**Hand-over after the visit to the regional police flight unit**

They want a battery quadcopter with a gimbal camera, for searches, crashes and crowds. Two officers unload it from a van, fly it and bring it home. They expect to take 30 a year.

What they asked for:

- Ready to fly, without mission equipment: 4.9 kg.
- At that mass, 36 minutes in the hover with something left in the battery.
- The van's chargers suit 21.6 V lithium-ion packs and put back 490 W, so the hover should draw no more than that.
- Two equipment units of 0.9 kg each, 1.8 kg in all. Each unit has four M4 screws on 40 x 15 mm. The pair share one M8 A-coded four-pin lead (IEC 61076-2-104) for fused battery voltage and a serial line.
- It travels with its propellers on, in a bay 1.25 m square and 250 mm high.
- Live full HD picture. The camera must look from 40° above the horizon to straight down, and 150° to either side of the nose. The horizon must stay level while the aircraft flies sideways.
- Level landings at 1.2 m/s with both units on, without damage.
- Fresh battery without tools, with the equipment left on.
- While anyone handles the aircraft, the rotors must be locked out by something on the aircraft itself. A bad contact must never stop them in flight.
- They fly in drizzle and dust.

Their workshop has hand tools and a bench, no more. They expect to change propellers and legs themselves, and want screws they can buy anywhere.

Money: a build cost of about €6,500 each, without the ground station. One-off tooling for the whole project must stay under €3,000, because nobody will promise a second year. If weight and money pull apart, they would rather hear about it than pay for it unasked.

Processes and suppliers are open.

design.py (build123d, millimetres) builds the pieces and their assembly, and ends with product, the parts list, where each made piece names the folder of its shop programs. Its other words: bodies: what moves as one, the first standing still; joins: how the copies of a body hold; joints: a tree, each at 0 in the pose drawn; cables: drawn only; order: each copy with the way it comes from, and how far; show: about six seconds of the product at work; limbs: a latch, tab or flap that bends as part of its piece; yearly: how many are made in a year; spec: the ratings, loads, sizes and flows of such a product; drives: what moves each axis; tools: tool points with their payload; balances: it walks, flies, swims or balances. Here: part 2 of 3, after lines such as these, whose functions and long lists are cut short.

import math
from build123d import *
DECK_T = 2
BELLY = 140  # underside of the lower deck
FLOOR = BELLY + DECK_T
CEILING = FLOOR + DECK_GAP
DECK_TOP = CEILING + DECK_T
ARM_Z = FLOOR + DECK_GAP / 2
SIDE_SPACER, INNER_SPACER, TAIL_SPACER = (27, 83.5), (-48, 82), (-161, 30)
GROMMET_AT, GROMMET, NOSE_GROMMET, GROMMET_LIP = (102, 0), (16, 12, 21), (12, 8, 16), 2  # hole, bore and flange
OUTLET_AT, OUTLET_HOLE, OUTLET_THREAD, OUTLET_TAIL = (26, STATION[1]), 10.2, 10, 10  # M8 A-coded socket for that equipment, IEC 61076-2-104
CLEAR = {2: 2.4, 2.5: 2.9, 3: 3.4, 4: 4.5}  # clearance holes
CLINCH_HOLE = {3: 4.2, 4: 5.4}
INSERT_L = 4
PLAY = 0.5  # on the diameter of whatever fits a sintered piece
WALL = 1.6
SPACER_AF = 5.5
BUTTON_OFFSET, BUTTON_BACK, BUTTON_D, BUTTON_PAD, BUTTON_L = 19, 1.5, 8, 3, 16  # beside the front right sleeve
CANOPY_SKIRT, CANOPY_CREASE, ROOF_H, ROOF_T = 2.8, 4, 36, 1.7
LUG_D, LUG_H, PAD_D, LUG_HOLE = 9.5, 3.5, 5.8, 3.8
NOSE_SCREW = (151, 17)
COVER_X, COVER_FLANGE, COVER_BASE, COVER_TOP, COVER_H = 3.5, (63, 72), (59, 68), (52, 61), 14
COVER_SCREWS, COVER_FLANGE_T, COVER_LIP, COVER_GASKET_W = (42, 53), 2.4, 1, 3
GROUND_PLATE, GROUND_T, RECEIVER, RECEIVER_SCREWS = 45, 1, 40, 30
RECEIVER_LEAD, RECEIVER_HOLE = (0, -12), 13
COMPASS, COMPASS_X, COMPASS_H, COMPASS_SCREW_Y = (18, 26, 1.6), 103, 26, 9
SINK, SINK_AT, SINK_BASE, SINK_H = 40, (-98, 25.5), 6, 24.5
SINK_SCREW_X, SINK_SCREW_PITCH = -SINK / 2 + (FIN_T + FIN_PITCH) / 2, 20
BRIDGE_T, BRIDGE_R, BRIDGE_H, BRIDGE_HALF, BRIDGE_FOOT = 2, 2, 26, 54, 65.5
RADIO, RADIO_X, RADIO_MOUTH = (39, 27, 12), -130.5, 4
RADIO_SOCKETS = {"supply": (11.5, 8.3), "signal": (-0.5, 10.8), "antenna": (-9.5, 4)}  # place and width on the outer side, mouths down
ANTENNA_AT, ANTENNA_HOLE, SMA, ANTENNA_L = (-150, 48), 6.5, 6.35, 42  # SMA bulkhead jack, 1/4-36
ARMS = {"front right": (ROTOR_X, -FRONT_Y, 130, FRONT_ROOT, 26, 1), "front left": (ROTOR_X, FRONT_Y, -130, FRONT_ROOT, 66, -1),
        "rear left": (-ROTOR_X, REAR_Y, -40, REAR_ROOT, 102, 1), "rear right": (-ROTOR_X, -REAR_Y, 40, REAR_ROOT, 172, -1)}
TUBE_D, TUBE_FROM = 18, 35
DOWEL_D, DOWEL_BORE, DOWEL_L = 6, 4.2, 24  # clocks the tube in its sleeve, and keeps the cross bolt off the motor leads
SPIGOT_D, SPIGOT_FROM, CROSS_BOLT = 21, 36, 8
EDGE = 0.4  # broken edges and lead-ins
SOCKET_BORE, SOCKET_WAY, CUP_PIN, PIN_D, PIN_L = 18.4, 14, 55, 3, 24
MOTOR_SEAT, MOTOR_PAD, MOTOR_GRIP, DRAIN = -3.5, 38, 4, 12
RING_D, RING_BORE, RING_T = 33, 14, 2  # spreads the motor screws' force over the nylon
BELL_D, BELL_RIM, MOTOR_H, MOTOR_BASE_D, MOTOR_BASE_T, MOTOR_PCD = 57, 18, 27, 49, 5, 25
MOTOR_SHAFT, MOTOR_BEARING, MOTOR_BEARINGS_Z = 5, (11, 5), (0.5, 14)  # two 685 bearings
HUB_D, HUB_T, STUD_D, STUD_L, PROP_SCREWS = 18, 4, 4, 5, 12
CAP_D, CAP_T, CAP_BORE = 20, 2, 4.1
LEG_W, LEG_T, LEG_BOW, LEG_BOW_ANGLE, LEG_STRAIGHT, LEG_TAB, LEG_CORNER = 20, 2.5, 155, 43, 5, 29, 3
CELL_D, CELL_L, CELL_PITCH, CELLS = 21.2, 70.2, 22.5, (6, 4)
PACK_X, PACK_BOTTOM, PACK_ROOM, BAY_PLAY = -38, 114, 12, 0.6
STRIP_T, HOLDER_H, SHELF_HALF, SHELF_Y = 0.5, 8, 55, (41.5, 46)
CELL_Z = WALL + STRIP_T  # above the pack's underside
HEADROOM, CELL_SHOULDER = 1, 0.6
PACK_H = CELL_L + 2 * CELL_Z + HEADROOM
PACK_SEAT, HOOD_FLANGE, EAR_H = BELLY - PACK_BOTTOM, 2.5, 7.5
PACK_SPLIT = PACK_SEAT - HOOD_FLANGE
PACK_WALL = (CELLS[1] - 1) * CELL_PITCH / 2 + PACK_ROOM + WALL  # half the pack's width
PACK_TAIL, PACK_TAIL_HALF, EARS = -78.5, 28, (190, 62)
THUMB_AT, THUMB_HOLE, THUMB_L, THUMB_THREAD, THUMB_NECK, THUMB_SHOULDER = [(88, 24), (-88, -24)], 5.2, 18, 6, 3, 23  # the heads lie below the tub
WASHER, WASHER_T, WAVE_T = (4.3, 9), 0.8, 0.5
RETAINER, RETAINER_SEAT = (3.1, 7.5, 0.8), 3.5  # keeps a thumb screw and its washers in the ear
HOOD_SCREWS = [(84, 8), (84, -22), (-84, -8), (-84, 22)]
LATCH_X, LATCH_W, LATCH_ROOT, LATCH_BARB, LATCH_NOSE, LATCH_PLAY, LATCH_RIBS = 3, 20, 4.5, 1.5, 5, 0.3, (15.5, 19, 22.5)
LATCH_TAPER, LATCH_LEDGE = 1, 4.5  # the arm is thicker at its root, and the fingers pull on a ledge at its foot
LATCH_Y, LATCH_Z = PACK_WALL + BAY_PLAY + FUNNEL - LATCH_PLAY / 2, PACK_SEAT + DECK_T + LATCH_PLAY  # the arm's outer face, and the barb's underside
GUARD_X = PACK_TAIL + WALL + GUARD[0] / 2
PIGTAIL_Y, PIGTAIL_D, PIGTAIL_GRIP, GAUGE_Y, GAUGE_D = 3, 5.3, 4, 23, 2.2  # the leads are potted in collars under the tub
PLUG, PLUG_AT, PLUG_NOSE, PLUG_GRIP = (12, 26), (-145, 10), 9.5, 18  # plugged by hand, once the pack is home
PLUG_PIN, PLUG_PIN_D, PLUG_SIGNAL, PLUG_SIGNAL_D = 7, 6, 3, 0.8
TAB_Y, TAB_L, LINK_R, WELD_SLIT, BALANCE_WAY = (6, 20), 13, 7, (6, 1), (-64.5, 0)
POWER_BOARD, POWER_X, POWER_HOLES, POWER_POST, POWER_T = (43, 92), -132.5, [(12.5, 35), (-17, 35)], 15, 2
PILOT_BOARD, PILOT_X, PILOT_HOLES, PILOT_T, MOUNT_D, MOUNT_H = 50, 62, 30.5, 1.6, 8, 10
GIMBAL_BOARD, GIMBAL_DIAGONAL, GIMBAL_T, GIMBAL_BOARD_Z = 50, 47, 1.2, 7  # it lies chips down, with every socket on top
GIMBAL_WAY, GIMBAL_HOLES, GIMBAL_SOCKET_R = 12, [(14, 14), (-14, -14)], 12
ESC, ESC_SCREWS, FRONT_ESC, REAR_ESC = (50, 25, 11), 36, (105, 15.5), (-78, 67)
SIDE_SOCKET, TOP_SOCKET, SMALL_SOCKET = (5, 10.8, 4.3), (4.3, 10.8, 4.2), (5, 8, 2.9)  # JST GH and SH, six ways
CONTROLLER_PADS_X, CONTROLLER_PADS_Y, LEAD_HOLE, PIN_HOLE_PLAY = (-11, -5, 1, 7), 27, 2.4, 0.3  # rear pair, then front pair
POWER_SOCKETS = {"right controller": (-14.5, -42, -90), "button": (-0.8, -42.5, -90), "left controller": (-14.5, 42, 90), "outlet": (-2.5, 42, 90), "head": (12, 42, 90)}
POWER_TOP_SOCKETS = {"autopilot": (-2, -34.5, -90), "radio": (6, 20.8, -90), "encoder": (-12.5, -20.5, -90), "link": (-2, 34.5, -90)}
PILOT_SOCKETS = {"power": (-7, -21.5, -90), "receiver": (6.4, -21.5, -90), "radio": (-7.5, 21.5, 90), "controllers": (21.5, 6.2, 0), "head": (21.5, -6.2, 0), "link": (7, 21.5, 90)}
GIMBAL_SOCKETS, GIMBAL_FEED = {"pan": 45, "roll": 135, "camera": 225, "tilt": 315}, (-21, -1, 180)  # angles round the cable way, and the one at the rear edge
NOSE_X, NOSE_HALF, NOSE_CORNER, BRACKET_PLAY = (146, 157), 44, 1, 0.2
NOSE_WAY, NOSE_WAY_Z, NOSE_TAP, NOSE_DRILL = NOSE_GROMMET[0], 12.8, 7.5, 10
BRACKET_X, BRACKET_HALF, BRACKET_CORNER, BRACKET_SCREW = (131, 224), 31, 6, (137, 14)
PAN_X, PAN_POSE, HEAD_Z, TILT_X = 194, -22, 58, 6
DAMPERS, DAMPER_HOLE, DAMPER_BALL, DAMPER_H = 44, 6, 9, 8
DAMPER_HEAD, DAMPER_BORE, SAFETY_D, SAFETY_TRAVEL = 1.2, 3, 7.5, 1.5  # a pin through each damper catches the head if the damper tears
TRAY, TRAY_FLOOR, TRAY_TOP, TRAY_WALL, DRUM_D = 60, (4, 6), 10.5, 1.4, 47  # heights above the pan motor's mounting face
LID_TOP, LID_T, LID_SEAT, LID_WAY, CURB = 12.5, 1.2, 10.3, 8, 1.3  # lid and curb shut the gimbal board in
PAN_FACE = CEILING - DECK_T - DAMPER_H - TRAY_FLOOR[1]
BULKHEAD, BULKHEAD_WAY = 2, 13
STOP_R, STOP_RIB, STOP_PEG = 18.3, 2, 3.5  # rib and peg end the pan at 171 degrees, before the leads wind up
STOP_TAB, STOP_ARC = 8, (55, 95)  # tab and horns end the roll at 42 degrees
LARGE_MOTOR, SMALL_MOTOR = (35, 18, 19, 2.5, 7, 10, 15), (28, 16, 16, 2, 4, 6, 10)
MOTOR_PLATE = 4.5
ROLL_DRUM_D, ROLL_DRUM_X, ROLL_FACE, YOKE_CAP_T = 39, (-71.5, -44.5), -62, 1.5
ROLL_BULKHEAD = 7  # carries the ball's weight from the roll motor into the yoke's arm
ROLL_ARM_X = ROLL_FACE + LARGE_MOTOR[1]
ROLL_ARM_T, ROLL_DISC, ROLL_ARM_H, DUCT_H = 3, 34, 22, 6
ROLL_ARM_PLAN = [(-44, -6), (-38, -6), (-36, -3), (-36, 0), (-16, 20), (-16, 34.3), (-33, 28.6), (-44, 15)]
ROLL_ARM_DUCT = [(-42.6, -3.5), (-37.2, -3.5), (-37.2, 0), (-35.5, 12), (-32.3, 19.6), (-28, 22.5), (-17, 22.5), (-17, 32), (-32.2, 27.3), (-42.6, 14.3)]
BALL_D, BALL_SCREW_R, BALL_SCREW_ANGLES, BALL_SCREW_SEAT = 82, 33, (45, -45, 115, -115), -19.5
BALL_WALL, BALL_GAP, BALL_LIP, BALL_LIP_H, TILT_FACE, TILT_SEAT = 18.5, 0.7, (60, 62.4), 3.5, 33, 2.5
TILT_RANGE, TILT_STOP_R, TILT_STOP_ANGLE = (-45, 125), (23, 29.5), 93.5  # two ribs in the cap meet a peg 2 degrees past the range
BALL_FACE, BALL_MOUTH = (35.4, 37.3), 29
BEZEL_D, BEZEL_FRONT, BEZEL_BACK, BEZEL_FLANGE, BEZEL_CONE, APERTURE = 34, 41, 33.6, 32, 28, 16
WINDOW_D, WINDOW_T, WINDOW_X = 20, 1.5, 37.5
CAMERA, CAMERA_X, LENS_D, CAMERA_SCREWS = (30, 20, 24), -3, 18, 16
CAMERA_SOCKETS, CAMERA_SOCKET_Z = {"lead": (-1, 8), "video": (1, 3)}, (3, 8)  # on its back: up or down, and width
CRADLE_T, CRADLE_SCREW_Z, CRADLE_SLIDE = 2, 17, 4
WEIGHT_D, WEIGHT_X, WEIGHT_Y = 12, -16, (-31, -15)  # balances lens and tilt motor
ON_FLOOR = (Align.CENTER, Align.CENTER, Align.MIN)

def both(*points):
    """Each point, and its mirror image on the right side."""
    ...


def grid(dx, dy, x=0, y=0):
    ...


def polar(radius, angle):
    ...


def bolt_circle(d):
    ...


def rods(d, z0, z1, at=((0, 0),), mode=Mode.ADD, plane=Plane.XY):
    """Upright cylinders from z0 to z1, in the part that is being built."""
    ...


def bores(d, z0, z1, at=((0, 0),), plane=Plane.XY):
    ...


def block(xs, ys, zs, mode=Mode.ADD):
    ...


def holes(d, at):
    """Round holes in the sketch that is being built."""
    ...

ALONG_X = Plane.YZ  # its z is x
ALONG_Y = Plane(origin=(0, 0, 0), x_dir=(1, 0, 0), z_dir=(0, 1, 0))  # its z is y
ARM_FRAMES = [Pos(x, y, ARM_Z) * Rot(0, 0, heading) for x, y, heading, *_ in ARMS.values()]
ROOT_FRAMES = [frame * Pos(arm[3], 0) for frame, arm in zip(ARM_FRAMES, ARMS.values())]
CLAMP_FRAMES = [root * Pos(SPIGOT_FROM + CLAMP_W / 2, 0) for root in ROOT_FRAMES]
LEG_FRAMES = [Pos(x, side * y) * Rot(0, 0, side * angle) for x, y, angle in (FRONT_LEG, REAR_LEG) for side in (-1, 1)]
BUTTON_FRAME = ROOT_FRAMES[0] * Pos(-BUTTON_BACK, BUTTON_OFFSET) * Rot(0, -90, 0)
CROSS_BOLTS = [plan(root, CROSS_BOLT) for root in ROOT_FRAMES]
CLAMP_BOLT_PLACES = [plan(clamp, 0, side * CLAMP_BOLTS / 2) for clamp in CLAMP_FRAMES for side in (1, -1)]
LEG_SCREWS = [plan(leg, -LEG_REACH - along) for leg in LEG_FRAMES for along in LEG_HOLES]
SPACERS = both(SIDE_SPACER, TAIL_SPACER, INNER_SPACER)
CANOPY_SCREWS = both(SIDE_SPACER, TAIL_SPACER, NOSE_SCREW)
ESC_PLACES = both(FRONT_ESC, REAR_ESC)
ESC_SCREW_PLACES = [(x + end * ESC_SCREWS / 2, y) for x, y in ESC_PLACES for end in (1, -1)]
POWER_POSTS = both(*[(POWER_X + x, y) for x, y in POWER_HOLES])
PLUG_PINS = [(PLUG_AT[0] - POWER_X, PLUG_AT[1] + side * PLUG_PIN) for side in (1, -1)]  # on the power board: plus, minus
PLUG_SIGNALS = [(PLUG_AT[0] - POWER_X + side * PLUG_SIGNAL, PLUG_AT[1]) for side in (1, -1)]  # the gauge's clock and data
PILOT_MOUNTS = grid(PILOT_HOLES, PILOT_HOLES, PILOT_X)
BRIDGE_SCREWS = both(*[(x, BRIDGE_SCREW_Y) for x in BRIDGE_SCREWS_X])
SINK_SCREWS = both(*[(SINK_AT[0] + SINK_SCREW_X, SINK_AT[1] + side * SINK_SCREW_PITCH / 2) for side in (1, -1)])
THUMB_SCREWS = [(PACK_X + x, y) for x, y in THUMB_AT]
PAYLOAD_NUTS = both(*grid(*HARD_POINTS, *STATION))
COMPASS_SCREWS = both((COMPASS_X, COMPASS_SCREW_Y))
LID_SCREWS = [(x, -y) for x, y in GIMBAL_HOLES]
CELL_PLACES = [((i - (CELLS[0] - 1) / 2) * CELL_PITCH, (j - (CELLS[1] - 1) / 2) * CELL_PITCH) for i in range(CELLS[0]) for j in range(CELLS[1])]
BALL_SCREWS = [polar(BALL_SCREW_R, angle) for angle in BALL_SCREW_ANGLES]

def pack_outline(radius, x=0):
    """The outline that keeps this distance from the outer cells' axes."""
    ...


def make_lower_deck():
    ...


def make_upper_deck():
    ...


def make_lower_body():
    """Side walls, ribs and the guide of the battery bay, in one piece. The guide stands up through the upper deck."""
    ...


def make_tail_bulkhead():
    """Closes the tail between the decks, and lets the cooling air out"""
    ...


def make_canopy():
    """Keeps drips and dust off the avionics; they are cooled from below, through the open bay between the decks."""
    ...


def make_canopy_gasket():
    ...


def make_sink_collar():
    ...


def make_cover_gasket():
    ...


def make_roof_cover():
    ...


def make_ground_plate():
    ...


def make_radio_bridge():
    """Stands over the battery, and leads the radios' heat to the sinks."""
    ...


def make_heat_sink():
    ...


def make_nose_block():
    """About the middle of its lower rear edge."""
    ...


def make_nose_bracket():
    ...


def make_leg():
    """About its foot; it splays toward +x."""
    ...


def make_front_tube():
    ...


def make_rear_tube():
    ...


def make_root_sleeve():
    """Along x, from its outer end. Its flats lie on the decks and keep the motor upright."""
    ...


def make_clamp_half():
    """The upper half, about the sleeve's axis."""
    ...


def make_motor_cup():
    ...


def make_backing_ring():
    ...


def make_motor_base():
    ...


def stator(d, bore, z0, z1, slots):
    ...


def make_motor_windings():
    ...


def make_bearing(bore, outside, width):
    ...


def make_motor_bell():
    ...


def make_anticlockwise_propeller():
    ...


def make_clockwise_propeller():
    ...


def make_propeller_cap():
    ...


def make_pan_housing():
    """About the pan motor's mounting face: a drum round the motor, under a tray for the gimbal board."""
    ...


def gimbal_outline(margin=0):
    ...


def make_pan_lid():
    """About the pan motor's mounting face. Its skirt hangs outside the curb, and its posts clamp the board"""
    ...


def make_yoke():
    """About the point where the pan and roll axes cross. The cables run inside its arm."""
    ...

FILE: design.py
def make_yoke_cap():
    """About its inner face, along x. The roll motor's screws hold it by its posts."""
    diameter, _, circle, thread, *_ = LARGE_MOTOR
    with BuildPart() as cap:
        rods(ROLL_DRUM_D, -YOKE_CAP_T, 0, plane=ALONG_X)
        chamfer(cap.edges().group_by(Axis.X)[0], 0.7)
        rods(diameter - PLAY, 0, 1.5, plane=ALONG_X)
        bores(diameter - 2.8, 0, 1.5, plane=ALONG_X)
        rods(7.4, 0, ROLL_FACE - ROLL_BULKHEAD - ROLL_DRUM_X[0], bolt_circle(circle), plane=ALONG_X)
        bores(CLEAR[thread], -YOKE_CAP_T, 10, bolt_circle(circle), ALONG_X)
        bores(5.2, -YOKE_CAP_T, 1, bolt_circle(circle), ALONG_X)
    return cap.part


def side_cap(inside=False):
    """The fixed part of the ball, or the room in it, about the point where the pan and roll axes cross."""
    with BuildPart() as cap:
        with Locations((TILT_X, 0)):
            Sphere(BALL_D / 2 - WALL * inside, rotation=(0, 90, 0))
        block((-BALL_D, BALL_D), (BALL_WALL + BALL_GAP, BALL_D), (-BALL_D, BALL_D), Mode.INTERSECT)
    return cap.part


def make_roll_arm():
    """About the point where the pan and roll axes cross: a disc on the roll motor, a hollow arm, and the cap that holds the tilt motor."""
    diameter, _, circle, thread, bore, *_ = SMALL_MOTOR
    tilt, rim, disc = Plane(Pos(TILT_X, 0) * ALONG_Y.location), BALL_WALL + BALL_GAP, ROLL_ARM_X + ROLL_ARM_T
    with BuildPart() as arm:
        with BuildSketch():
            Polygon(*ROLL_ARM_PLAN, align=None)
        extrude(amount=ROLL_ARM_H / 2, both=True)
        with BuildPart(mode=Mode.SUBTRACT):  # where the shell turns
            with Locations((TILT_X, 0)):
                Sphere(BALL_D / 2 + BALL_GAP, rotation=(0, 90, 0))
            block((-BALL_D, BALL_D), (rim, BALL_D), (-BALL_D, BALL_D), Mode.SUBTRACT)
        add(side_cap())
        with BuildSketch(Plane.YZ.offset(ROLL_ARM_X)):
            Circle(ROLL_DISC / 2)
            Rectangle(ROLL_DRUM_D / 2, STOP_TAB, align=(Align.MAX, Align.CENTER))
        extrude(amount=ROLL_ARM_T)
        with BuildPart(mode=Mode.SUBTRACT):
            add(side_cap(True))
            with BuildSketch(tilt.offset(TILT_FACE - 1)):  # the floor, with a channel to the motor's hollow shaft
                Circle(BALL_D / 2)
                with Locations((bore / 2 + 1, 0)):
                    Rectangle(BALL_D / 2, DUCT_H - 1, align=(Align.MAX, Align.CENTER), mode=Mode.SUBTRACT)
            extrude(amount=BALL_D / 2 - TILT_FACE, mode=Mode.SUBTRACT)
            with BuildSketch(tilt.offset(rim + PLAY)):
                with PolarLocations(TILT_STOP_R[0], 2, -TILT_STOP_ANGLE, 4 * TILT_STOP_ANGLE):
                    Rectangle(TILT_STOP_R[1] - TILT_STOP_R[0], STOP_RIB, align=(Align.MIN, Align.CENTER))
            extrude(amount=TILT_FACE - rim, mode=Mode.SUBTRACT)
        with BuildSketch():
            Polygon(*ROLL_ARM_DUCT, align=None)
        extrude(amount=DUCT_H / 2, both=True, mode=Mode.SUBTRACT)
        bores(LARGE_MOTOR[4], ROLL_ARM_X, disc, plane=ALONG_X)
        bores(CLEAR[LARGE_MOTOR[3]], ROLL_ARM_X, disc, bolt_circle(LARGE_MOTOR[2]), ALONG_X)
        bores(5.2, disc, 0, bolt_circle(LARGE_MOTOR[2]), ALONG_X)
        bores(diameter + PLAY, TILT_FACE - 2, TILT_FACE, plane=tilt)  # pilot for the motor
        bores(CLEAR[thread], TILT_FACE, BALL_D, bolt_circle(circle), tilt)
        bores(4.4, TILT_FACE + TILT_SEAT, BALL_D, bolt_circle(circle), tilt)
    return arm.part


def ball_body(side, inside=False):
    """Half of the ball with its flat face, or of the room in it."""
    with BuildPart() as body:
        Sphere(BALL_D / 2 - WALL * inside, rotation=(0, 90, 0))
        block((-BALL_D, BALL_FACE[not inside]), (0, side * BALL_D), (-BALL_D, BALL_D), Mode.INTERSECT)
    return body.part


def ball_bosses(y0, y1):
    """Bosses for the ball's screws, each tied to the wall."""
    with BuildPart() as bosses:
        with BuildSketch(ALONG_Y.offset(y0)):
            for angle in BALL_SCREW_ANGLES:
                SlotCenterPoint(polar(BALL_SCREW_R + 5, angle), polar(BALL_SCREW_R, angle), 7.6)
        extrude(amount=y1 - y0)
    return bosses.part


def make_left_ball_half():
    """The tilt motor drives this half by its closed side wall."""
    diameter, height, circle, thread, bore, *_ = SMALL_MOTOR
    face = TILT_FACE - height
    with BuildPart() as half:
        add(ball_body(1))
        block((-BALL_D, BALL_D), (BALL_WALL, BALL_D), (-BALL_D, BALL_D), Mode.SUBTRACT)
        with BuildPart(mode=Mode.SUBTRACT):
            add(ball_body(1, True))
            add(ball_bosses(-1, 9), mode=Mode.SUBTRACT)
            block((-BALL_D, BALL_D), (BALL_WALL - WALL, BALL_D), (-BALL_D, BALL_D), Mode.SUBTRACT)
            bores(diameter + 2 * WALL, face - TILT_SEAT, BALL_WALL, plane=ALONG_Y)
        with BuildSketch(ALONG_Y.offset(BALL_WALL)):
            Circle(BALL_LIP[1] / 2)
            Circle(BALL_LIP[0] / 2, mode=Mode.SUBTRACT)
            with PolarLocations(sum(TILT_STOP_R) / 2, 1, -sum(TILT_RANGE) / 2):
                Rectangle(STOP_PEG, STOP_PEG)
        extrude(amount=BALL_LIP_H)
        bores(diameter + PLAY, face, BALL_WALL, plane=ALONG_Y)  # pilot for the rotor
        bores(bore + 3, 0, face, plane=ALONG_Y)
        bores(CLEAR[thread], 0, face, bolt_circle(circle), ALONG_Y)
        bores(BALL_MOUTH, BALL_FACE[0] - 1, BALL_D, plane=ALONG_X)
        bores(5.2 + PLAY, 0, 1.5, BALL_SCREWS, ALONG_Y)
        bores(3.5, 0, 1.5 + INSERT_L + 1.5, BALL_SCREWS, ALONG_Y)
    return half.part


def make_right_ball_half():
    """This half carries the camera."""
    seat, cradle_screws = -CAMERA[1] / 2 - CRADLE_T, both((0, CRADLE_SCREW_Z))
    with BuildPart() as half:
        add(ball_body(-1))
        with BuildPart(mode=Mode.SUBTRACT):
            add(ball_body(-1, True))
            add(ball_bosses(-BALL_D, 1), mode=Mode.SUBTRACT)
            bores(7, -BALL_D, seat, cradle_screws, ALONG_Y)
            bores(WEIGHT_D + 3, -BALL_D, WEIGHT_Y[1] - 2, [(WEIGHT_X, 0)], ALONG_Y)
        bores(WEIGHT_D + 0.4, *WEIGHT_Y, [(WEIGHT_X, 0)], ALONG_Y)
        rods(5.2, 0, 1.2, BALL_SCREWS, plane=ALONG_Y)  # spigots into the left half
        bores(CLEAR[2.5], -BALL_D, 2, BALL_SCREWS, ALONG_Y)
        bores(5, -BALL_D, BALL_SCREW_SEAT, BALL_SCREWS, ALONG_Y)
        bores(3, seat - INSERT_L - 1.5, seat, cradle_screws, ALONG_Y)
        bores(BALL_MOUTH, BALL_FACE[0] - 1, BALL_D, plane=ALONG_X)
    return half.part


def bezel_profile():
    """Outside and inside of the lens bezel from back to front, as (x, radius)."""
    groove, neck, seat = (BALL_FACE[0] - PLAY, BALL_FACE[1]), (BALL_MOUTH - PLAY) / 2, WINDOW_D / 2 + 0.1
    outside = [(BEZEL_BACK, BEZEL_FLANGE / 2), (groove[0], BEZEL_FLANGE / 2), (groove[0], neck), (groove[1], neck), (groove[1], BEZEL_D / 2),
               (BEZEL_FRONT - 1, BEZEL_D / 2), (BEZEL_FRONT, BEZEL_D / 2 - 1)]
    inside = [(BEZEL_BACK, seat + EDGE), (BEZEL_BACK + EDGE, seat), (WINDOW_X, seat), (WINDOW_X, APERTURE / 2), (WINDOW_X + 1, APERTURE / 2), (BEZEL_FRONT, BEZEL_CONE / 2)]
    return outside, inside


def make_lens_bezel():
    outside, inside = bezel_profile()
    with BuildPart() as bezel:
        with BuildSketch():
            Polygon(*inside, *outside[::-1], align=None)
        revolve(axis=Axis.X)
    return bezel.part


def make_camera_cradle():
    """The camera slides in its slots, to trim what the balance weight leaves."""
    with BuildPart() as cradle:
        with BuildSketch() as plate:
            with Locations((CAMERA_X, 0)):
                Rectangle(CAMERA[0] + 2, 14)
            Rectangle(10, 2 * CRADLE_SCREW_Z + 9)
            fillet(plate.vertices(), 2)
            holes(CLEAR[2], both((0, CRADLE_SCREW_Z)))
            with Locations((CAMERA_X, 0)), GridLocations(CAMERA_SCREWS, 0, 2, 1):
                SlotOverall(CRADLE_SLIDE + CLEAR[2], CLEAR[2], mode=Mode.SUBTRACT)
        extrude(amount=CRADLE_T)
    return cradle.part


def make_camera():
    with BuildPart() as camera:
        with Locations((CAMERA_X, 0)):
            Box(*CAMERA)
        chamfer(camera.edges().filter_by(Axis.X), 1)
        for up, width in CAMERA_SOCKETS.values():
            block((CAMERA_X - CAMERA[0] / 2 - SMALL_SOCKET[2], CAMERA_X), (-width / 2, width / 2), [up * z for z in CAMERA_SOCKET_Z])
        rods(LENS_D, 0, BEZEL_BACK - 0.3, plane=ALONG_X)
        bores(LENS_D - 5, BEZEL_BACK - 1.5, BEZEL_BACK, plane=ALONG_X)
        bores(2, -CAMERA[1] / 2, 5 - CAMERA[1] / 2, [(CAMERA_X + end * CAMERA_SCREWS / 2, 0) for end in (1, -1)], ALONG_Y)
    return camera.part


def make_balance_weight():
    with BuildPart() as weight:
        rods(WEIGHT_D, *WEIGHT_Y, [(WEIGHT_X, 0)], plane=ALONG_Y)
        chamfer(weight.edges().filter_by(GeomType.CIRCLE), EDGE)
    return weight.part


def make_window():
    with BuildPart() as window:
        rods(WINDOW_D, WINDOW_X - WINDOW_T, WINDOW_X, plane=ALONG_X)
    return window.part


def make_gimbal_motor_base(size):
    diameter, height, circle, thread, bore, _, bearing = size
    with BuildPart() as base:
        rods(diameter, 0, MOTOR_PLATE)
        chamfer(base.edges().group_by(Axis.Z)[0], EDGE)
        rods(bearing + 2.5, 0, height - 5)
        bores(bore + 0.5, 0, 1)
        bores(bearing, 1, height)
        bores(thread, 0, MOTOR_PLATE - 0.3, bolt_circle(circle))
    return base.part


def make_gimbal_motor_encoder(size):
    with BuildPart() as encoder:
        rods(size[0] - 6, MOTOR_PLATE, MOTOR_PLATE + 1)
        bores(size[6] + 2.5, 0, size[1])
    return encoder.part


def make_gimbal_motor_windings(size):
    return stator(size[0] - 6, size[6] + 2.5, MOTOR_PLATE + 1.5, size[1] - 5, 12)


def make_gimbal_motor_bell(size):
    diameter, height, circle, thread, bore, shaft, _ = size
    with BuildPart() as bell:
        rods(diameter, MOTOR_PLATE + 0.5, height)
        chamfer(bell.edges().group_by(Axis.Z)[-1], EDGE)
        bores(diameter - 5.5, 0, height - MOTOR_PLATE)
        rods(shaft, 1.2, height)
        bores(bore, 0, height)
        bores(thread, height - MOTOR_PLATE + 0.3, height, bolt_circle(circle))
    return bell.part


def make_damper():
    """Silicone ball with a neck and a head at each end, about the top of the tray's floor."""
    with BuildPart() as damper:
        with BuildSketch(Plane.XZ):
            with BuildLine():
                neck, head, bore, top = DAMPER_HOLE / 2, DAMPER_HOLE / 2 + 1, DAMPER_BORE / 2, DAMPER_H + DECK_T
                Polyline((head - 0.2, 0), (neck, 0), (neck, -DECK_T), (head, -DECK_T), (head - 0.8, -DECK_T - DAMPER_HEAD), (bore, -DECK_T - DAMPER_HEAD),
                         (bore, top + DAMPER_HEAD), (head - 0.8, top + DAMPER_HEAD), (head, top), (neck, top), (neck, DAMPER_H), (head - 0.2, DAMPER_H))
                ThreePointArc((head - 0.2, DAMPER_H), (DAMPER_BALL / 2, DAMPER_H / 2), (head - 0.2, 0))
            make_face()
        revolve(axis=Axis.Z)
    return damper.part


SAFETY_TOP, SAFETY_CLIP = DAMPER_H + DECK_T + DAMPER_HEAD, -DECK_T - DAMPER_HEAD - SAFETY_TRAVEL


def make_safety_pin():
    """About the top of the tray's floor. It is fast in the damper's upper neck, and free in the lower."""
    with BuildPart() as pin:
        rods(SAFETY_D, SAFETY_TOP, SAFETY_TOP + 0.8)
        chamfer(pin.edges().group_by(Axis.Z)[-1], EDGE)
        rods(DAMPER_BORE, DAMPER_H, SAFETY_TOP)
        rods(2.4, SAFETY_CLIP, DAMPER_H)
        rods(1.9, SAFETY_CLIP - 1.1, SAFETY_CLIP)
        with Locations((0, 0, SAFETY_CLIP - 2.6)):
            Cone(0.7, 1.35, 1.5, align=ON_FLOOR)
    return pin.part


def make_washer(bore, outside, thickness):
    with BuildPart() as washer:
        rods(outside, 0, thickness)
        bores(bore, 0, thickness)
    return washer.part


# ---- Battery, about the middle of its underside ----

def pack_with_tail(radius, wall=0):
    with BuildSketch() as outline:
        add(pack_outline(radius))
        with Locations((PACK_TAIL + wall, 0)):
            RectangleRounded(60, 2 * (PACK_TAIL_HALF - wall), 2 - wall, align=(Align.MIN, Align.CENTER))
    return outline.sketch


def pack_ears():
    with BuildSketch() as ears:
        add(pack_outline(PACK_ROOM + WALL))
        RectangleRounded(*EARS, 7)
    return ears.sketch


def battery_latch():
    """The left one. It clicks onto the lower deck; squeezed by its ribs, it lets go and is the pack's grip."""
    inner, barb, ledge, gap = LATCH_Y - WALL, LATCH_Y + LATCH_BARB, LATCH_Y + LATCH_LEDGE, LATCH_Y - WALL - PACK_WALL
    with BuildPart() as latch:
        with BuildSketch(Plane.YZ.offset(LATCH_X)):
            Polygon((PACK_WALL - WALL, 0), (ledge - EDGE, 0), (ledge, EDGE), (ledge, LATCH_ROOT / 2), (LATCH_Y + LATCH_TAPER, LATCH_ROOT - EDGE), (LATCH_Y, PACK_SEAT),
                    (LATCH_Y, LATCH_Z), (barb, LATCH_Z), (barb, LATCH_Z + 0.6), (LATCH_Y - 0.6, LATCH_Z + LATCH_NOSE), (inner, LATCH_Z + LATCH_NOSE),
                    (inner, LATCH_ROOT), (PACK_WALL - WALL, LATCH_ROOT), align=None)
            holes(gap, [(PACK_WALL + gap / 2, LATCH_ROOT)])
            with Locations(*[(LATCH_Y + LATCH_TAPER * (1 - z / PACK_SEAT), z) for z in LATCH_RIBS]):
                Circle(1)
        extrude(amount=LATCH_W / 2, both=True)
    return latch.part


def make_battery_tub():
    with BuildPart() as tub:
        extrude(pack_with_tail(PACK_ROOM + WALL), amount=PACK_SPLIT)
        chamfer(tub.edges().group_by(Axis.Z)[0], 0.8)
        with BuildSketch(Plane.XY.offset(PACK_SPLIT - EAR_H)):
            add(pack_ears())
        extrude(amount=EAR_H)
        add([battery_latch(), battery_latch().mirror(Plane.XZ)])
        with BuildSketch(Plane.XY.offset(WALL)):
            add(pack_with_tail(PACK_ROOM, WALL))
        extrude(amount=PACK_SPLIT, mode=Mode.SUBTRACT)
        for side in (1, -1):  # shelves that the cell holder is bonded to, beside the strips
            block((-SHELF_HALF, SHELF_HALF), [side * y for y in SHELF_Y], (WALL, CELL_Z))
        for more, mode in ((PLAY + 2 * LID_T, Mode.ADD), (PLAY, Mode.SUBTRACT)):
            with BuildSketch(Plane((GUARD_X, 0, WALL))):
                SlotCenterToCenter(2 * PIGTAIL_Y, PIGTAIL_D + more, rotation=90)
                with Locations((0, GAUGE_Y)):
                    Circle((GAUGE_D + more) / 2)
            extrude(amount=-WALL - PIGTAIL_GRIP, mode=mode)
        bores(4, PACK_SPLIT - INSERT_L - 1.5, PACK_SPLIT, HOOD_SCREWS)
        bores(THUMB_HOLE, 0, PACK_SPLIT, THUMB_AT)
        bores(RETAINER[1] + PLAY, PACK_SPLIT - EAR_H + RETAINER_SEAT, PACK_SPLIT, THUMB_AT)
    return tub.part


def make_battery_hood():
    with BuildPart() as hood:
        with BuildSketch(Plane.XY.offset(PACK_SPLIT)):
            add(pack_outline(PACK_ROOM + WALL))
        extrude(amount=PACK_H - PACK_SPLIT)
        fillet(hood.edges().group_by(Axis.Z)[-1], 2)  # leads into the bay
        with BuildSketch(Plane.XY.offset(PACK_SPLIT)):
            add(pack_ears())
        extrude(amount=HOOD_FLANGE)
        rods(RETAINER[1], PACK_SPLIT - EAR_H + RETAINER_SEAT + RETAINER[2] + 0.1, PACK_SPLIT, THUMB_AT)  # spigots locate the hood, and shut the retainers in
        bores(THUMB_HOLE, 0, PACK_SEAT, THUMB_AT)
        extrude(pack_outline(PACK_ROOM), amount=PACK_H - WALL, mode=Mode.SUBTRACT)
        with Locations(*[(x, y, PACK_SEAT) for x, y in HOOD_SCREWS]):
            CounterSinkHole(CLEAR[3] / 2, 3.36, HOOD_FLANGE, 90)
    return hood.part


def make_cell_holder():
    with BuildPart() as holder:
        with BuildSketch():
            add(pack_outline(PACK_ROOM - 0.25))
            holes(CELL_D + 0.4, CELL_PLACES)
            holes(4, [BALANCE_WAY])
            with GridLocations(CELL_PITCH, CELL_PITCH, CELLS[0] - 1, CELLS[1] - 1):
                Circle(3.8, mode=Mode.SUBTRACT)
        extrude(amount=HOLDER_H)
    return holder.part


def strip_outline(count):
    """Lies on two rows of cells, with a slit between the two weld spots of each."""
    with BuildSketch() as strip:
        RectangleRounded((count - 1) * CELL_PITCH + 2 * LINK_R, CELL_PITCH + 2 * LINK_R, LINK_R)
        with GridLocations(CELL_PITCH, CELL_PITCH, count, 2):
            SlotOverall(*WELD_SLIT, mode=Mode.SUBTRACT)
    return strip.sketch


def make_cell_link():
    with BuildPart() as link:
        extrude(strip_outline(4), amount=STRIP_T)
    return link.part


def make_terminal_strip():
    with BuildPart() as strip:
        with BuildSketch():
            add(strip_outline(2))
            with Locations((-CELL_PITCH / 2 - 4, sum(TAB_Y) / 2 - CELL_PITCH)):
                RectangleRounded(TAB_L + 3, TAB_Y[1] - TAB_Y[0], 1, align=(Align.MAX, Align.CENTER))
        extrude(amount=STRIP_T)
    return strip.part


def make_cell():
    with BuildPart() as cell:
        rods(CELL_D, 0, CELL_L - CELL_SHOULDER)
        chamfer(cell.edges().filter_by(GeomType.CIRCLE), 0.5)
        rods(10, CELL_L - CELL_SHOULDER, CELL_L)
    return cell.part


def plug_outline(less=0):
    with BuildSketch() as outline:
        Rectangle(PLUG[0] - 2 * less, PLUG[1] - 2 * less)
        chamfer(outline.vertices().group_by(Axis.Y)[0], 3 - less)  # keyed on the minus side
    return outline.sketch


def plug_pins(z0, z1, mode):
    rods(PLUG_PIN_D, z0, z1, both((0, PLUG_PIN)), mode)
    rods(PLUG_SIGNAL_D, z0, z1, [(side * PLUG_SIGNAL, 0) for side in (1, -1)], mode)


def make_battery_socket():
    """On the pack's leads, about the face that meets the plug."""
    with BuildPart() as socket:
        extrude(plug_outline(), amount=-PLUG_GRIP)
        extrude(plug_outline(1.1), amount=PLUG_NOSE)
        chamfer(socket.edges().group_by(Axis.Z)[-1], EDGE)
        plug_pins(0, PLUG_NOSE, Mode.SUBTRACT)
        with Locations((0, 0, -PLUG_GRIP / 2)), GridLocations(0, PLUG[1], 1, 2):  # finger grips
            Box(PLUG[0], 2, PLUG_GRIP / 2, mode=Mode.SUBTRACT)
    return socket.part


def make_battery_plug():
    with BuildPart() as plug:
        extrude(plug_outline(), amount=DECK_T + POWER_POST)
        extrude(plug_outline(1), amount=PLUG_NOSE + 0.2, mode=Mode.SUBTRACT)
        plug_pins(1, DECK_T + POWER_POST + POWER_T + 0.5, Mode.ADD)
    return plug.part


# ---- Boards and bought electrics ----

def make_power_board():
    with BuildPart() as board:
        with BuildSketch():
            RectangleRounded(*POWER_BOARD, 3)
            holes(3.2, both(*POWER_HOLES))
            holes(PLUG_PIN_D + PIN_HOLE_PLAY, PLUG_PINS)
            holes(PLUG_SIGNAL_D + PIN_HOLE_PLAY, PLUG_SIGNALS)
            holes(LEAD_HOLE, both(*[(x, CONTROLLER_PADS_Y) for x in CONTROLLER_PADS_X]))
        extrude(amount=POWER_T)
    return board.part


def make_autopilot_board():
    with BuildPart() as board:
        with BuildSketch():
            RectangleRounded(PILOT_BOARD, PILOT_BOARD, 3)
            holes(3.2, grid(PILOT_HOLES, PILOT_HOLES))
        extrude(amount=PILOT_T)
    return board.part


def make_gimbal_board():
    with BuildPart() as board:
        with BuildSketch():
            add(gimbal_outline())
            holes(2.2, GIMBAL_HOLES)
            holes(GIMBAL_WAY, [(0, 0)])
        extrude(amount=GIMBAL_T)
    return board.part


def make_case(size, edge=0.3):
    """A plain bought module or socket, standing on z = 0."""
    with BuildPart() as case:
        Box(*size, align=ON_FLOOR)
        chamfer(case.edges().group_by(Axis.Z)[-1], edge)
    return case.part


def make_speed_controller():
    with BuildPart() as controller:
        add(make_case(ESC, 1))
        with Locations((0, 0, ESC[2])), GridLocations(0, 3.4, 1, 6):
            Box(ESC[0] - 26, 1.8, 4, mode=Mode.SUBTRACT)
        bores(3, 0, 5, [(end * ESC_SCREWS / 2, 0) for end in (1, -1)])
    return controller.part


def make_radio(side):
    with BuildPart() as radio:
        add(make_case(RADIO))
        for x, width in RADIO_SOCKETS.values():
            block((x - width / 2, x + width / 2), (0, side * (RADIO[1] / 2 + SIDE_SOCKET[2])), (RADIO_MOUTH, RADIO_MOUTH + SIDE_SOCKET[0]))
        bores(CLEAR[3], 0, RADIO[2], both((SINK_SCREWS[0][0] - RADIO_X, SINK_SCREW_PITCH / 2)))
    return radio.part


def make_receiver():
    with BuildPart() as receiver:
        add(make_case((RECEIVER, RECEIVER, 6)))
        block((-12.5, 12.5), (-12.5, 12.5), (6, 10))  # ceramic patch
        with Locations((*RECEIVER_LEAD, -TOP_SOCKET[2])):
            Box(*TOP_SOCKET, align=ON_FLOOR)
        bores(2.5, 0, 4.5, [(end * RECEIVER_SCREWS / 2, 0) for end in (1, -1)])
    return receiver.part


def make_compass():
    """About the face that lies on the canopy's bosses; its socket faces aft."""
    with BuildPart() as compass:
        block((-COMPASS[0] / 2, COMPASS[0] / 2), (-COMPASS[1] / 2, COMPASS[1] / 2), (-COMPASS[2], 0))
        block((-1.5, 1.5), (-1.5, 1.5), (0, 1))  # sensor
        with Locations((SIDE_SOCKET[0] / 2 - COMPASS[0] / 2, 0, -COMPASS[2] - SIDE_SOCKET[2])):
            Box(*SIDE_SOCKET, align=ON_FLOOR)
        bores(CLEAR[2.5], -COMPASS[2], 0, both((0, COMPASS_SCREW_Y)))
    return compass.part


def make_outlet():
    """About its flange's seat, with the mouth up."""
    with BuildPart() as outlet:
        rods(OUTLET_THREAD, 3 - OUTLET_TAIL, 8)
        chamfer(outlet.edges().group_by(Axis.Z)[-1], EDGE)
        rods(13, -2, 0)
        rods(5, -OUTLET_TAIL, 0)  # solder ends
        bores(8, 1, 8)
        rods(5.4, 1, 7.5)
        bores(1, 1, 8, bolt_circle(3.5))
    return outlet.part


def make_antenna_jack():
    with BuildPart() as jack:
        with BuildSketch():
            RegularPolygon(4, 6, major_radius=False)
        extrude(amount=2.5)
        rods(4, 0, 6)
        rods(SMA, -11, 0)
    return jack.part


def make_antenna():
    with BuildPart() as antenna:
        rods(8, -ANTENNA_L, 0)
        fillet(antenna.edges().group_by(Axis.Z)[0], 3.5)
        rods(9, -9, 0)
        bores(SMA, -6, 0)
    return antenna.part


def make_button():
    with BuildPart() as button:
        rods(BUTTON_D + 2, 0, 1.2)
        rods(BUTTON_D - 2, 0, 2.2)
        rods(BUTTON_D, -BUTTON_L, 0)
        chamfer(button.edges().group_by(Axis.Z)[-1], EDGE)
    return button.part


def make_soft_mount():
    with BuildPart() as mount:
        rods(MOUNT_D, 0, MOUNT_H)
        bores(3, 0, 4)
        bores(3, MOUNT_H - 4, MOUNT_H)
    return mount.part


def make_grommet(hole, bore, flange):
    """About the outer face of its panel."""
    with BuildPart() as grommet:
        with Locations((0, 0, GROMMET_LIP / 2), (0, 0, -DECK_T - GROMMET_LIP / 2)):
            Cylinder(flange / 2, GROMMET_LIP)
        fillet(grommet.edges(), 0.4 * GROMMET_LIP)
        rods(hole, -DECK_T, 0)
        bores(bore, -DECK_T - GROMMET_LIP, GROMMET_LIP)
        fillet(grommet.edges().filter_by(GeomType.CIRCLE).filter_by(lambda e: abs(e.radius - bore / 2) < 0.01), 0.2 * GROMMET_LIP)
    return grommet.part


# ---- Standard parts ----

def key_socket(across, top, depth):
    with BuildSketch(Plane.XY.offset(top - depth)) as socket:
        RegularPolygon(across / 2, 6, major_radius=False)
    extrude(socket.sketch, amount=depth, mode=Mode.SUBTRACT)


def make_button_screw(d, length):
    """ISO 7380."""
    head, high, key = {2.5: (4.7, 1.4, 1.5), 3: (5.7, 1.65, 2), 4: (7.6, 2.2, 2.5)}[d]
    with BuildPart() as screw:
        with BuildSketch(Plane.XZ):
            with BuildLine():
                Polyline((head / 5, high), (0, high), (0, -length), (0.38 * d, -length), (d / 2, 0.12 * d - length), (d / 2, 0), (head / 2, 0), (head / 2, 0.15 * high))
                RadiusArc((head / 2, 0.15 * high), (head / 5, high), -0.7 * head)
            make_face()
        revolve(axis=Axis.Z)
        key_socket(key, high, 0.6 * high)
    return screw.part


def make_cap_screw(d, length):
    """ISO 4762."""
    head, key = {2: (3.8, 1.5), 2.5: (4.5, 2)}[d]
    with BuildPart() as screw:
        rods(head, 0, d)
        rods(d, -length, 0)
        chamfer(screw.edges().group_by(Axis.Z)[0] + screw.edges().group_by(Axis.Z)[-1], 0.1 * d)
        key_socket(key, d, 0.55 * d)
    return screw.part


def make_countersunk_screw():
    """ISO 10642, M3 x 6."""
    with BuildPart() as screw:
        with Locations((0, 0, -1.86)):
            Cone(1.5, 3.36, 1.86, align=ON_FLOOR)
        rods(3, -6, 0)
        key_socket(2, 0, 1.2)
    return screw.part


def make_thumb_screw():
    """M4, captive: its shank is necked behind the thread."""
    with BuildPart() as screw:
        rods(16, THUMB_SHOULDER, THUMB_SHOULDER + 3.5)
        rods(4, -THUMB_L, THUMB_THREAD - THUMB_L)
        chamfer(screw.edges().group_by(Axis.Z)[0] + screw.edges().group_by(Axis.Z)[-2] + screw.edges().group_by(Axis.Z)[-1], EDGE)
        rods(THUMB_NECK, THUMB_THREAD - THUMB_L, 0)
        rods(4, -2, 0)
        rods(8, 0, THUMB_SHOULDER)
    return screw.part

def make_nut(d, across, high, collar=0):
    """Hexagon nuts, with a nylon collar on ISO 10511."""
    with BuildPart() as nut:
        with BuildSketch():
            RegularPolygon(across / 2, 6, major_radius=False)
        extrude(amount=high)
        if collar:
            rods(across - 0.4, high, high + collar)
            chamfer(nut.edges().group_by(Axis.Z)[-1], EDGE)
        bores(d, 0, high + collar)
    return nut.part


def make_spacer(length):
    with BuildPart() as spacer:
        with BuildSketch():
            RegularPolygon(SPACER_AF / 2, 6, major_radius=False)
        extrude(amount=length)
        bores(3, 0, min(8, length / 2))
        bores(3, length - min(8, length / 2), length)
    return spacer.part


def make_clinch_nut(d):
    body, high = {3: (6.3, 1.5), 4: (7.9, 2)}[d]
    with BuildPart() as nut:
        rods(body, 0, high)
        rods(CLINCH_HOLE[d], -0.9, 0)
        bores(d, -0.9, high)
    return nut.part


def make_insert(d):
    with BuildPart() as insert:
        rods(d + 1, -INSERT_L, 0)
        bores(d, -INSERT_L, 0)
    return insert.part


def make_pin(d, length, bore=0):
    with BuildPart() as pin:
        rods(d, 0, length)
        chamfer(pin.edges().filter_by(GeomType.CIRCLE), 0.3)
        if bore:
            bores(bore, 0, length)
    return pin.part


# ---- Where each copy sits ----

FLIP = Rot(180, 0, 0)
PAN = Pos(PAN_X, 0, HEAD_Z) * Rot(0, 0, PAN_POSE)
BALL = PAN * Pos(TILT_X, 0)
HOUSING = Pos(PAN_X, 0, PAN_FACE)
PACK = Pos(PACK_X, 0, PACK_BOTTOM)
ROOF = Pos(COVER_X, 0, DECK_TOP + ROOF_H)
STATORS = [frame * Pos(0, 0, MOTOR_SEAT) for frame in ARM_FRAMES]
ROTORS = [Pos(x, y, ARM_Z + MOTOR_SEAT) * Rot(0, 0, angle) for x, y, _, _, angle, _ in ARMS.values()]
PAN_BASE, PAN_BELL = HOUSING * FLIP, HOUSING * Rot(0, 0, PAN_POSE) * FLIP
ROLL_MOTOR = PAN * Pos(ROLL_FACE, 0) * ALONG_X.location
ACROSS = BALL * ALONG_Y.location
TILT_MOTOR = ACROSS * Pos(0, 0, TILT_FACE) * FLIP
CRADLE_Y = -CAMERA[1] / 2 - CRADLE_T
POWER = Pos(POWER_X, 0, FLOOR + POWER_POST)
PILOT = Pos(PILOT_X, 0, DECK_TOP + MOUNT_H)
GIMBAL = HOUSING * Pos(0, 0, GIMBAL_BOARD_Z + GIMBAL_T) * FLIP
RADIO_Z = DECK_TOP + BRIDGE_H - BRIDGE_T - RADIO[2]
RADIOS = {side: Pos(RADIO_X, side * SINK_AT[1], RADIO_Z) for side in (1, -1)}
NOSE_COMPASS = Pos(COMPASS_X, 0, DECK_TOP + COMPASS_H)
INLET, OUTLET = Pos(*PLUG_AT, BELLY), Pos(*OUTLET_AT, FLOOR) * FLIP
EAR_Z = PACK_BOTTOM + PACK_SPLIT - EAR_H
GROUP = 2 * CELL_PITCH  # each square of four cells is one parallel group


def upright(at, z, frame=Location()):
    return [frame * Pos(x, y, z) for x, y in at]


def inverted(at, z, frame=Location()):
    return [place * FLIP for place in upright(at, z, frame)]


def sockets(board, table, z, under=False):
    return {name: board * Pos(x, y, z) * Rot(0, 0, way) * Rot(180 * under, 0, 0) for name, (x, y, way) in table.items()}


def cell_place(x, y):
    """Neighbouring groups stand the other way up."""
    return PACK * (Pos(x, y, CELL_Z + CELL_L) * FLIP if (round(x / GROUP) % 2 == 1) == (y > 0) else Pos(x, y, CELL_Z))


def bearing_places(motor, size):
    return [motor * Pos(0, 0, z) for z in (1.2, size[1] - 8)]


ON_POWER, OVER_POWER = sockets(POWER, POWER_SOCKETS, POWER_T), sockets(POWER, POWER_TOP_SOCKETS, POWER_T)
ON_PILOT = sockets(PILOT, PILOT_SOCKETS, PILOT_T)
GIMBAL_PLACES = {**{name: (*polar(GIMBAL_SOCKET_R, angle), angle + 180) for name, angle in GIMBAL_SOCKETS.items()}, "feed": GIMBAL_FEED}
ON_GIMBAL = sockets(GIMBAL, GIMBAL_PLACES, 0, True)
LARGE_CIRCLE, SMALL_CIRCLE = bolt_circle(LARGE_MOTOR[2]), bolt_circle(SMALL_MOTOR[2])

PLACES = {
    "Lower deck": [Pos(0, 0, BELLY)],
    "Upper deck": [Pos(0, 0, CEILING)],
    "Lower body": [Pos(0, 0, FLOOR)],
    "Tail bulkhead": [Pos(0, 0, FLOOR)],
    "Canopy": [Pos(0, 0, DECK_TOP)],
    "Canopy gasket": [Pos(0, 0, DECK_TOP)],
    "Roof cover": [ROOF],
    "Cover gasket": [ROOF],
    "Ground plate": [ROOF],
    "Radio bridge": [Pos(0, 0, DECK_TOP)],
    "Heat sink": upright(both(SINK_AT), DECK_TOP + BRIDGE_H),
    "Sink collar": upright(both(SINK_AT), DECK_TOP + BRIDGE_H),
    "Nose block": [Pos(NOSE_X[0], 0, FLOOR)],
    "Nose bracket": [Pos(0, 0, CEILING - DECK_T)],
    "Leg": LEG_FRAMES,
    "Front tube": [frame * Pos(TUBE_FROM, 0) for frame in ARM_FRAMES[:2]],
    "Rear tube": [frame * Pos(TUBE_FROM, 0) for frame in ARM_FRAMES[2:]],
    "Root sleeve": ROOT_FRAMES,
    "Clamp half": [frame * FLIP for frame in CLAMP_FRAMES] + CLAMP_FRAMES,
    "Motor cup": ARM_FRAMES,
    "Cup pin": [frame * Pos(CUP_PIN, 0, -PIN_L / 2) for frame in ARM_FRAMES],
    "Arm dowel": [frame * Pos(CROSS_BOLT, 0, -DOWEL_L / 2) for frame in ROOT_FRAMES],
    "Backing ring": [frame * Pos(0, 0, -MOTOR_GRIP - RING_T) for frame in STATORS],
    "Motor base": STATORS,
    "Motor windings": STATORS,
    "Motor bearing": [frame * Pos(0, 0, z) for frame in STATORS for z in MOTOR_BEARINGS_Z],
    "Motor bell": ROTORS,
    "Anticlockwise propeller": [rotor * Pos(0, 0, MOTOR_H) for rotor in ROTORS[::2]],
    "Clockwise propeller": [rotor * Pos(0, 0, MOTOR_H) for rotor in ROTORS[1::2]],
    "Propeller cap": [rotor * Pos(0, 0, MOTOR_H + HUB_T) for rotor in ROTORS],
    "Pan housing": [HOUSING],
    "Pan lid": [HOUSING],
    "Yoke": [PAN],
    "Yoke cap": [PAN * Pos(ROLL_DRUM_X[0], 0)],
    "Roll arm": [PAN],
    "Left ball half": [BALL],
    "Right ball half": [BALL],
    "Lens bezel": [BALL],
    "Window": [BALL],
    "Camera": [BALL],
    "Balance weight": [BALL],
    "Camera cradle": [ACROSS * Pos(0, 0, CRADLE_Y)],
    "Camera gyro": [BALL * Pos(CAMERA_X, 0, CAMERA[2] / 2)],
    "Gimbal motor base": [PAN_BASE, ROLL_MOTOR],
    "Gimbal motor encoder": [PAN_BASE, ROLL_MOTOR],
    "Gimbal motor windings": [PAN_BASE, ROLL_MOTOR],
    "Gimbal motor bearing": bearing_places(PAN_BASE, LARGE_MOTOR) + bearing_places(ROLL_MOTOR, LARGE_MOTOR),
    "Gimbal motor bell": [PAN_BELL, ROLL_MOTOR],
    "Tilt motor base": [TILT_MOTOR],
    "Tilt motor encoder": [TILT_MOTOR],
    "Tilt motor windings": [TILT_MOTOR],
    "Tilt motor bearing": bearing_places(TILT_MOTOR, SMALL_MOTOR),
    "Tilt motor bell": [TILT_MOTOR],
    "Damper": upright(grid(DAMPERS, DAMPERS), TRAY_FLOOR[1], HOUSING),
    "Safety pin": upright(grid(DAMPERS, DAMPERS), TRAY_FLOOR[1], HOUSING),
    "Safety clip": upright(grid(DAMPERS, DAMPERS), TRAY_FLOOR[1] + SAFETY_CLIP - 1.1, HOUSING),
    "Battery tub": [PACK],
    "Battery hood": [PACK],
    "Cell holder": [PACK * Pos(0, 0, z) for z in (CELL_Z, CELL_Z + CELL_L - HOLDER_H)],
    "Cell": [cell_place(x, y) for x, y in CELL_PLACES],
    "Cell insulator": [cell_place(x, y) * Pos(0, 0, CELL_L - CELL_SHOULDER) for x, y in CELL_PLACES],
    "Cell link": upright(both((CELL_PITCH, CELL_PITCH)), WALL, PACK) + upright(both((-CELL_PITCH, CELL_PITCH)), CELL_Z + CELL_L, PACK) + [PACK * Pos(GROUP, 0, CELL_Z + CELL_L) * Rot(0, 0, 90)],
    "Terminal strip": [PACK * Pos(-GROUP, CELL_PITCH, WALL), PACK * Pos(-GROUP, -CELL_PITCH, CELL_Z) * FLIP],
    "Protection board": [PACK * Pos(GUARD_X, 0, CELL_Z)],
    "Battery socket": [INLET],
    "Battery plug": [INLET],
    "Power board": [POWER],
    "Autopilot board": [PILOT],
    "Gimbal board": [GIMBAL],
    "Side socket": [ON_POWER["button"], *[ON_PILOT[name] for name in ("power", "radio", "head")]],
    "Narrow side socket": [ON_POWER["right controller"], ON_POWER["left controller"], ON_PILOT["controllers"]],
    "Wide side socket": [ON_PILOT["link"]],
    "Seven-way socket": [ON_POWER["outlet"], ON_PILOT["receiver"]],
    "Nine-way socket": [ON_POWER["head"]],
    "Top socket": [OVER_POWER["autopilot"]],
    "Narrow top socket": [OVER_POWER["radio"], OVER_POWER["encoder"]],
    "Wide top socket": [OVER_POWER["link"]],
    "Small socket": [ON_GIMBAL[name] for name in ("pan", "roll", "tilt")],
    "Narrow small socket": [ON_GIMBAL["camera"]],
    "Wide small socket": [ON_GIMBAL["feed"]],
    "Speed controller": upright(ESC_PLACES, FLOOR),
    "Data radio": [RADIOS[1]],
    "Video encoder": [RADIOS[-1]],
    "Satellite receiver": [ROOF * Pos(0, 0, GROUND_T)],
    "Compass": [NOSE_COMPASS],
    "Outlet": [OUTLET],
    "Outlet nut": inverted([OUTLET_AT], BELLY),
    "Antenna jack": upright(both(ANTENNA_AT), FLOOR),
    "Jack nut": inverted(both(ANTENNA_AT), BELLY),
    "Antenna": upright(both(ANTENNA_AT), BELLY - 3),
    "Safety button": [BUTTON_FRAME],
    "Button nut": [BUTTON_FRAME * Pos(0, 0, -BUTTON_PAD) * FLIP],
    "Soft mount": upright(PILOT_MOUNTS, DECK_TOP),
    "Grommet": upright([GROMMET_AT], DECK_TOP),
    "Nose grommet": [Pos(NOSE_X[1], 0, FLOOR + NOSE_WAY_Z) * ALONG_X.location],
    "Deck spacer": [place * Rot(0, 0, 30 * (place.position.X == TAIL_SPACER[0])) for place in upright(SPACERS, FLOOR)],
    "Board spacer": upright(POWER_POSTS, FLOOR),
    "Clinch nut M4": upright(LEG_SCREWS + THUMB_SCREWS + PAYLOAD_NUTS, FLOOR),
    "Clinch nut M3": inverted(BRIDGE_SCREWS, CEILING) + inverted(both(BRACKET_SCREW), CEILING - DECK_T),
    "Belly screw": inverted(SPACERS + POWER_POSTS + both(NOSE_SCREW), BELLY),
    "Deck screw": upright(both(INNER_SPACER), DECK_TOP) + upright(POWER_POSTS, FLOOR + POWER_POST + POWER_T),
    "Short deck screw": upright(both(BRACKET_SCREW), DECK_TOP) + upright(BRIDGE_SCREWS, DECK_TOP + BRIDGE_T),
    "Controller screw": inverted(ESC_SCREW_PLACES, BELLY),
    "Mount screw": inverted(PILOT_MOUNTS, CEILING) + upright(PILOT_MOUNTS, DECK_TOP + MOUNT_H + PILOT_T),
    "Canopy screw": upright(CANOPY_SCREWS, DECK_TOP + LUG_H),
    "Sink screw": inverted(SINK_SCREWS, RADIO_Z),
    "Cross bolt": upright(CROSS_BOLTS, DECK_TOP),
    "Cross bolt nut": inverted(CROSS_BOLTS, BELLY),
    "Clamp bolt": upright(CLAMP_BOLT_PLACES, DECK_TOP),
    "Clamp nut": inverted(CLAMP_BOLT_PLACES, BELLY),
    "Leg screw": inverted(LEG_SCREWS, BELLY - LEG_T),
    "Motor screw": [place for frame in STATORS for place in inverted(bolt_circle(MOTOR_PCD), -MOTOR_GRIP - RING_T, frame)],
    "Propeller screw": [rotor * Pos(end * PROP_SCREWS / 2, 0, MOTOR_H + HUB_T + CAP_T) for rotor in ROTORS for end in (1, -1)],
    "Thumb washer": inverted(THUMB_SCREWS, EAR_Z),
    "Wave washer": inverted(THUMB_SCREWS, EAR_Z - WASHER_T),
    "Thumb screw": inverted(THUMB_SCREWS, EAR_Z - WASHER_T - WAVE_T),
    "Thumb retainer": upright(THUMB_SCREWS, EAR_Z + RETAINER_SEAT),
    "Hood screw": upright(HOOD_SCREWS, PACK_SEAT, PACK),
    "Small screw": inverted(grid(*COVER_SCREWS), -3, ROOF) + inverted([(end * RECEIVER_SCREWS / 2, 0) for end in (1, -1)], -ROOF_T, ROOF),
    "Compass screw": inverted(COMPASS_SCREWS, DECK_TOP + COMPASS_H - COMPASS[2]),
    "Gimbal screw": inverted(LARGE_CIRCLE, -BULKHEAD, PAN_BASE),
    "Roll arm screw": upright(LARGE_CIRCLE, LARGE_MOTOR[1] + ROLL_ARM_T, ROLL_MOTOR),
    "Hub screw": upright(LARGE_CIRCLE, LARGE_MOTOR[1] + 4.5, PAN_BELL),
    "Yoke cap screw": inverted(LARGE_CIRCLE, ROLL_DRUM_X[0] + 1 - ROLL_FACE, ROLL_MOTOR),
    "Tilt motor screw": inverted(SMALL_CIRCLE, -TILT_SEAT, TILT_MOTOR),
    "Lid screw": upright(LID_SCREWS, LID_SEAT, HOUSING),
    "Long M2 screw": upright(SMALL_CIRCLE, SMALL_MOTOR[1] + TILT_SEAT, TILT_MOTOR) + upright(both((0, CRADLE_SCREW_Z)), CRADLE_Y + CRADLE_T, ACROSS)
    + inverted([(CAMERA_X + end * CAMERA_SCREWS / 2, 0) for end in (1, -1)], CRADLE_Y, ACROSS),
    "Ball screw": inverted(BALL_SCREWS, BALL_SCREW_SEAT, ACROSS),
    "Insert M3": upright(HOOD_SCREWS, PACK_SPLIT, PACK),
    "Insert M2.5": inverted(grid(*COVER_SCREWS), -0.8, ROOF) + inverted(BALL_SCREWS, 1.5, ACROSS) + inverted(COMPASS_SCREWS, DECK_TOP + COMPASS_H),
    "Insert M2": upright(LID_SCREWS, GIMBAL_BOARD_Z, HOUSING) + upright(both((0, CRADLE_SCREW_Z)), CRADLE_Y, ACROSS),
}


def copies(name, piece):
    return [place * piece for place in PLACES[name]]


if __name__ == "__main__":
    assembly = Compound(children=[
        *copies("Lower deck", make_lower_deck()),  # Lower deck
        *copies("Upper deck", make_upper_deck()),  # Upper deck
        *copies("Lower body", make_lower_body()),  # Lower body
        *copies("Tail bulkhead", make_tail_bulkhead()),  # Tail bulkhead
        *copies("Canopy", make_canopy()),  # Canopy
        *copies("Canopy gasket", make_canopy_gasket()),  # Canopy gasket
        *copies("Roof cover", make_roof_cover()),  # Roof cover
        *copies("Cover gasket", make_cover_gasket()),  # Cover gasket
        *copies("Ground plate", make_ground_plate()),  # Ground plate
        *copies("Radio bridge", make_radio_bridge()),  # Radio bridge
        *copies("Heat sink", make_heat_sink()),  # Heat sink
        *copies("Sink collar", make_sink_collar()),  # Sink collar
        *copies("Nose block", make_nose_block()),  # Nose block
        *copies("Nose bracket", make_nose_bracket()),  # Nose bracket
        *copies("Leg", make_leg()),  # Leg
        *copies("Front tube", make_front_tube()),  # Front tube
        *copies("Rear tube", make_rear_tube()),  # Rear tube
        *copies("Root sleeve", make_root_sleeve()),  # Root sleeve
        *copies("Clamp half", make_clamp_half()),  # Clamp half
        *copies("Motor cup", make_motor_cup()),  # Motor cup
        *copies("Cup pin", make_pin(PIN_D, PIN_L)),  # Cup pin
        *copies("Arm dowel", make_pin(DOWEL_D, DOWEL_L, DOWEL_BORE)),  # Arm dowel
        *copies("Backing ring", make_backing_ring()),  # Backing ring
        *copies("Motor base", make_motor_base()),  # Motor base
        *copies("Motor windings", make_motor_windings()),  # Motor windings
        *copies("Motor bearing", make_bearing(MOTOR_SHAFT, *MOTOR_BEARING)),  # Motor bearing
        *copies("Motor bell", make_motor_bell()),  # Motor bell
        *copies("Anticlockwise propeller", make_anticlockwise_propeller()),  # Anticlockwise propeller
        *copies("Clockwise propeller", make_clockwise_propeller()),  # Clockwise propeller
        *copies("Propeller cap", make_propeller_cap()),  # Propeller cap
        *copies("Pan housing", make_pan_housing()),  # Pan housing
        *copies("Pan lid", make_pan_lid()),  # Pan lid
        *copies("Yoke", make_yoke()),  # Yoke
        *copies("Yoke cap", make_yoke_cap()),  # Yoke cap
        *copies("Roll arm", make_roll_arm()),  # Roll arm
        *copies("Left ball half", make_left_ball_half()),  # Left ball half
        *copies("Right ball half", make_right_ball_half()),  # Right ball half
        *copies("Lens bezel", make_lens_bezel()),  # Lens bezel
        *copies("Window", make_window()),  # Window
        *copies("Camera", make_camera()),  # Camera
        *copies("Balance weight", make_balance_weight()),  # Balance weight
        *copies("Camera cradle", make_camera_cradle()),  # Camera cradle
        *copies("Camera gyro", make_case((14, 14, 2.5))),  # Camera gyro
        *copies("Gimbal motor base", make_gimbal_motor_base(LARGE_MOTOR)),  # Gimbal motor base
        *copies("Gimbal motor encoder", make_gimbal_motor_encoder(LARGE_MOTOR)),  # Gimbal motor encoder
        *copies("Gimbal motor windings", make_gimbal_motor_windings(LARGE_MOTOR)),  # Gimbal motor windings
        *copies("Gimbal motor bearing", make_bearing(*LARGE_MOTOR[5:], 3)),  # Gimbal motor bearing
        *copies("Gimbal motor bell", make_gimbal_motor_bell(LARGE_MOTOR)),  # Gimbal motor bell
        *copies("Tilt motor base", make_gimbal_motor_base(SMALL_MOTOR)),  # Tilt motor base
        *copies("Tilt motor encoder", make_gimbal_motor_encoder(SMALL_MOTOR)),  # Tilt motor encoder
        *copies("Tilt motor windings", make_gimbal_motor_windings(SMALL_MOTOR)),  # Tilt motor windings
        *copies("Tilt motor bearing", make_bearing(*SMALL_MOTOR[5:], 3)),  # Tilt motor bearing
        *copies("Tilt motor bell", make_gimbal_motor_bell(SMALL_MOTOR)),  # Tilt motor bell
        *copies("Damper", make_damper()),  # Damper
        *copies("Safety pin", make_safety_pin()),  # Safety pin
        *copies("Safety clip", make_washer(2, SAFETY_D, 1)),  # Safety clip
        *copies("Battery tub", make_battery_tub()),  # Battery tub
        *copies("Battery hood", make_battery_hood()),  # Battery hood
        *copies("Cell holder", make_cell_holder()),  # Cell holder
        *copies("Cell", make_cell()),  # Cell
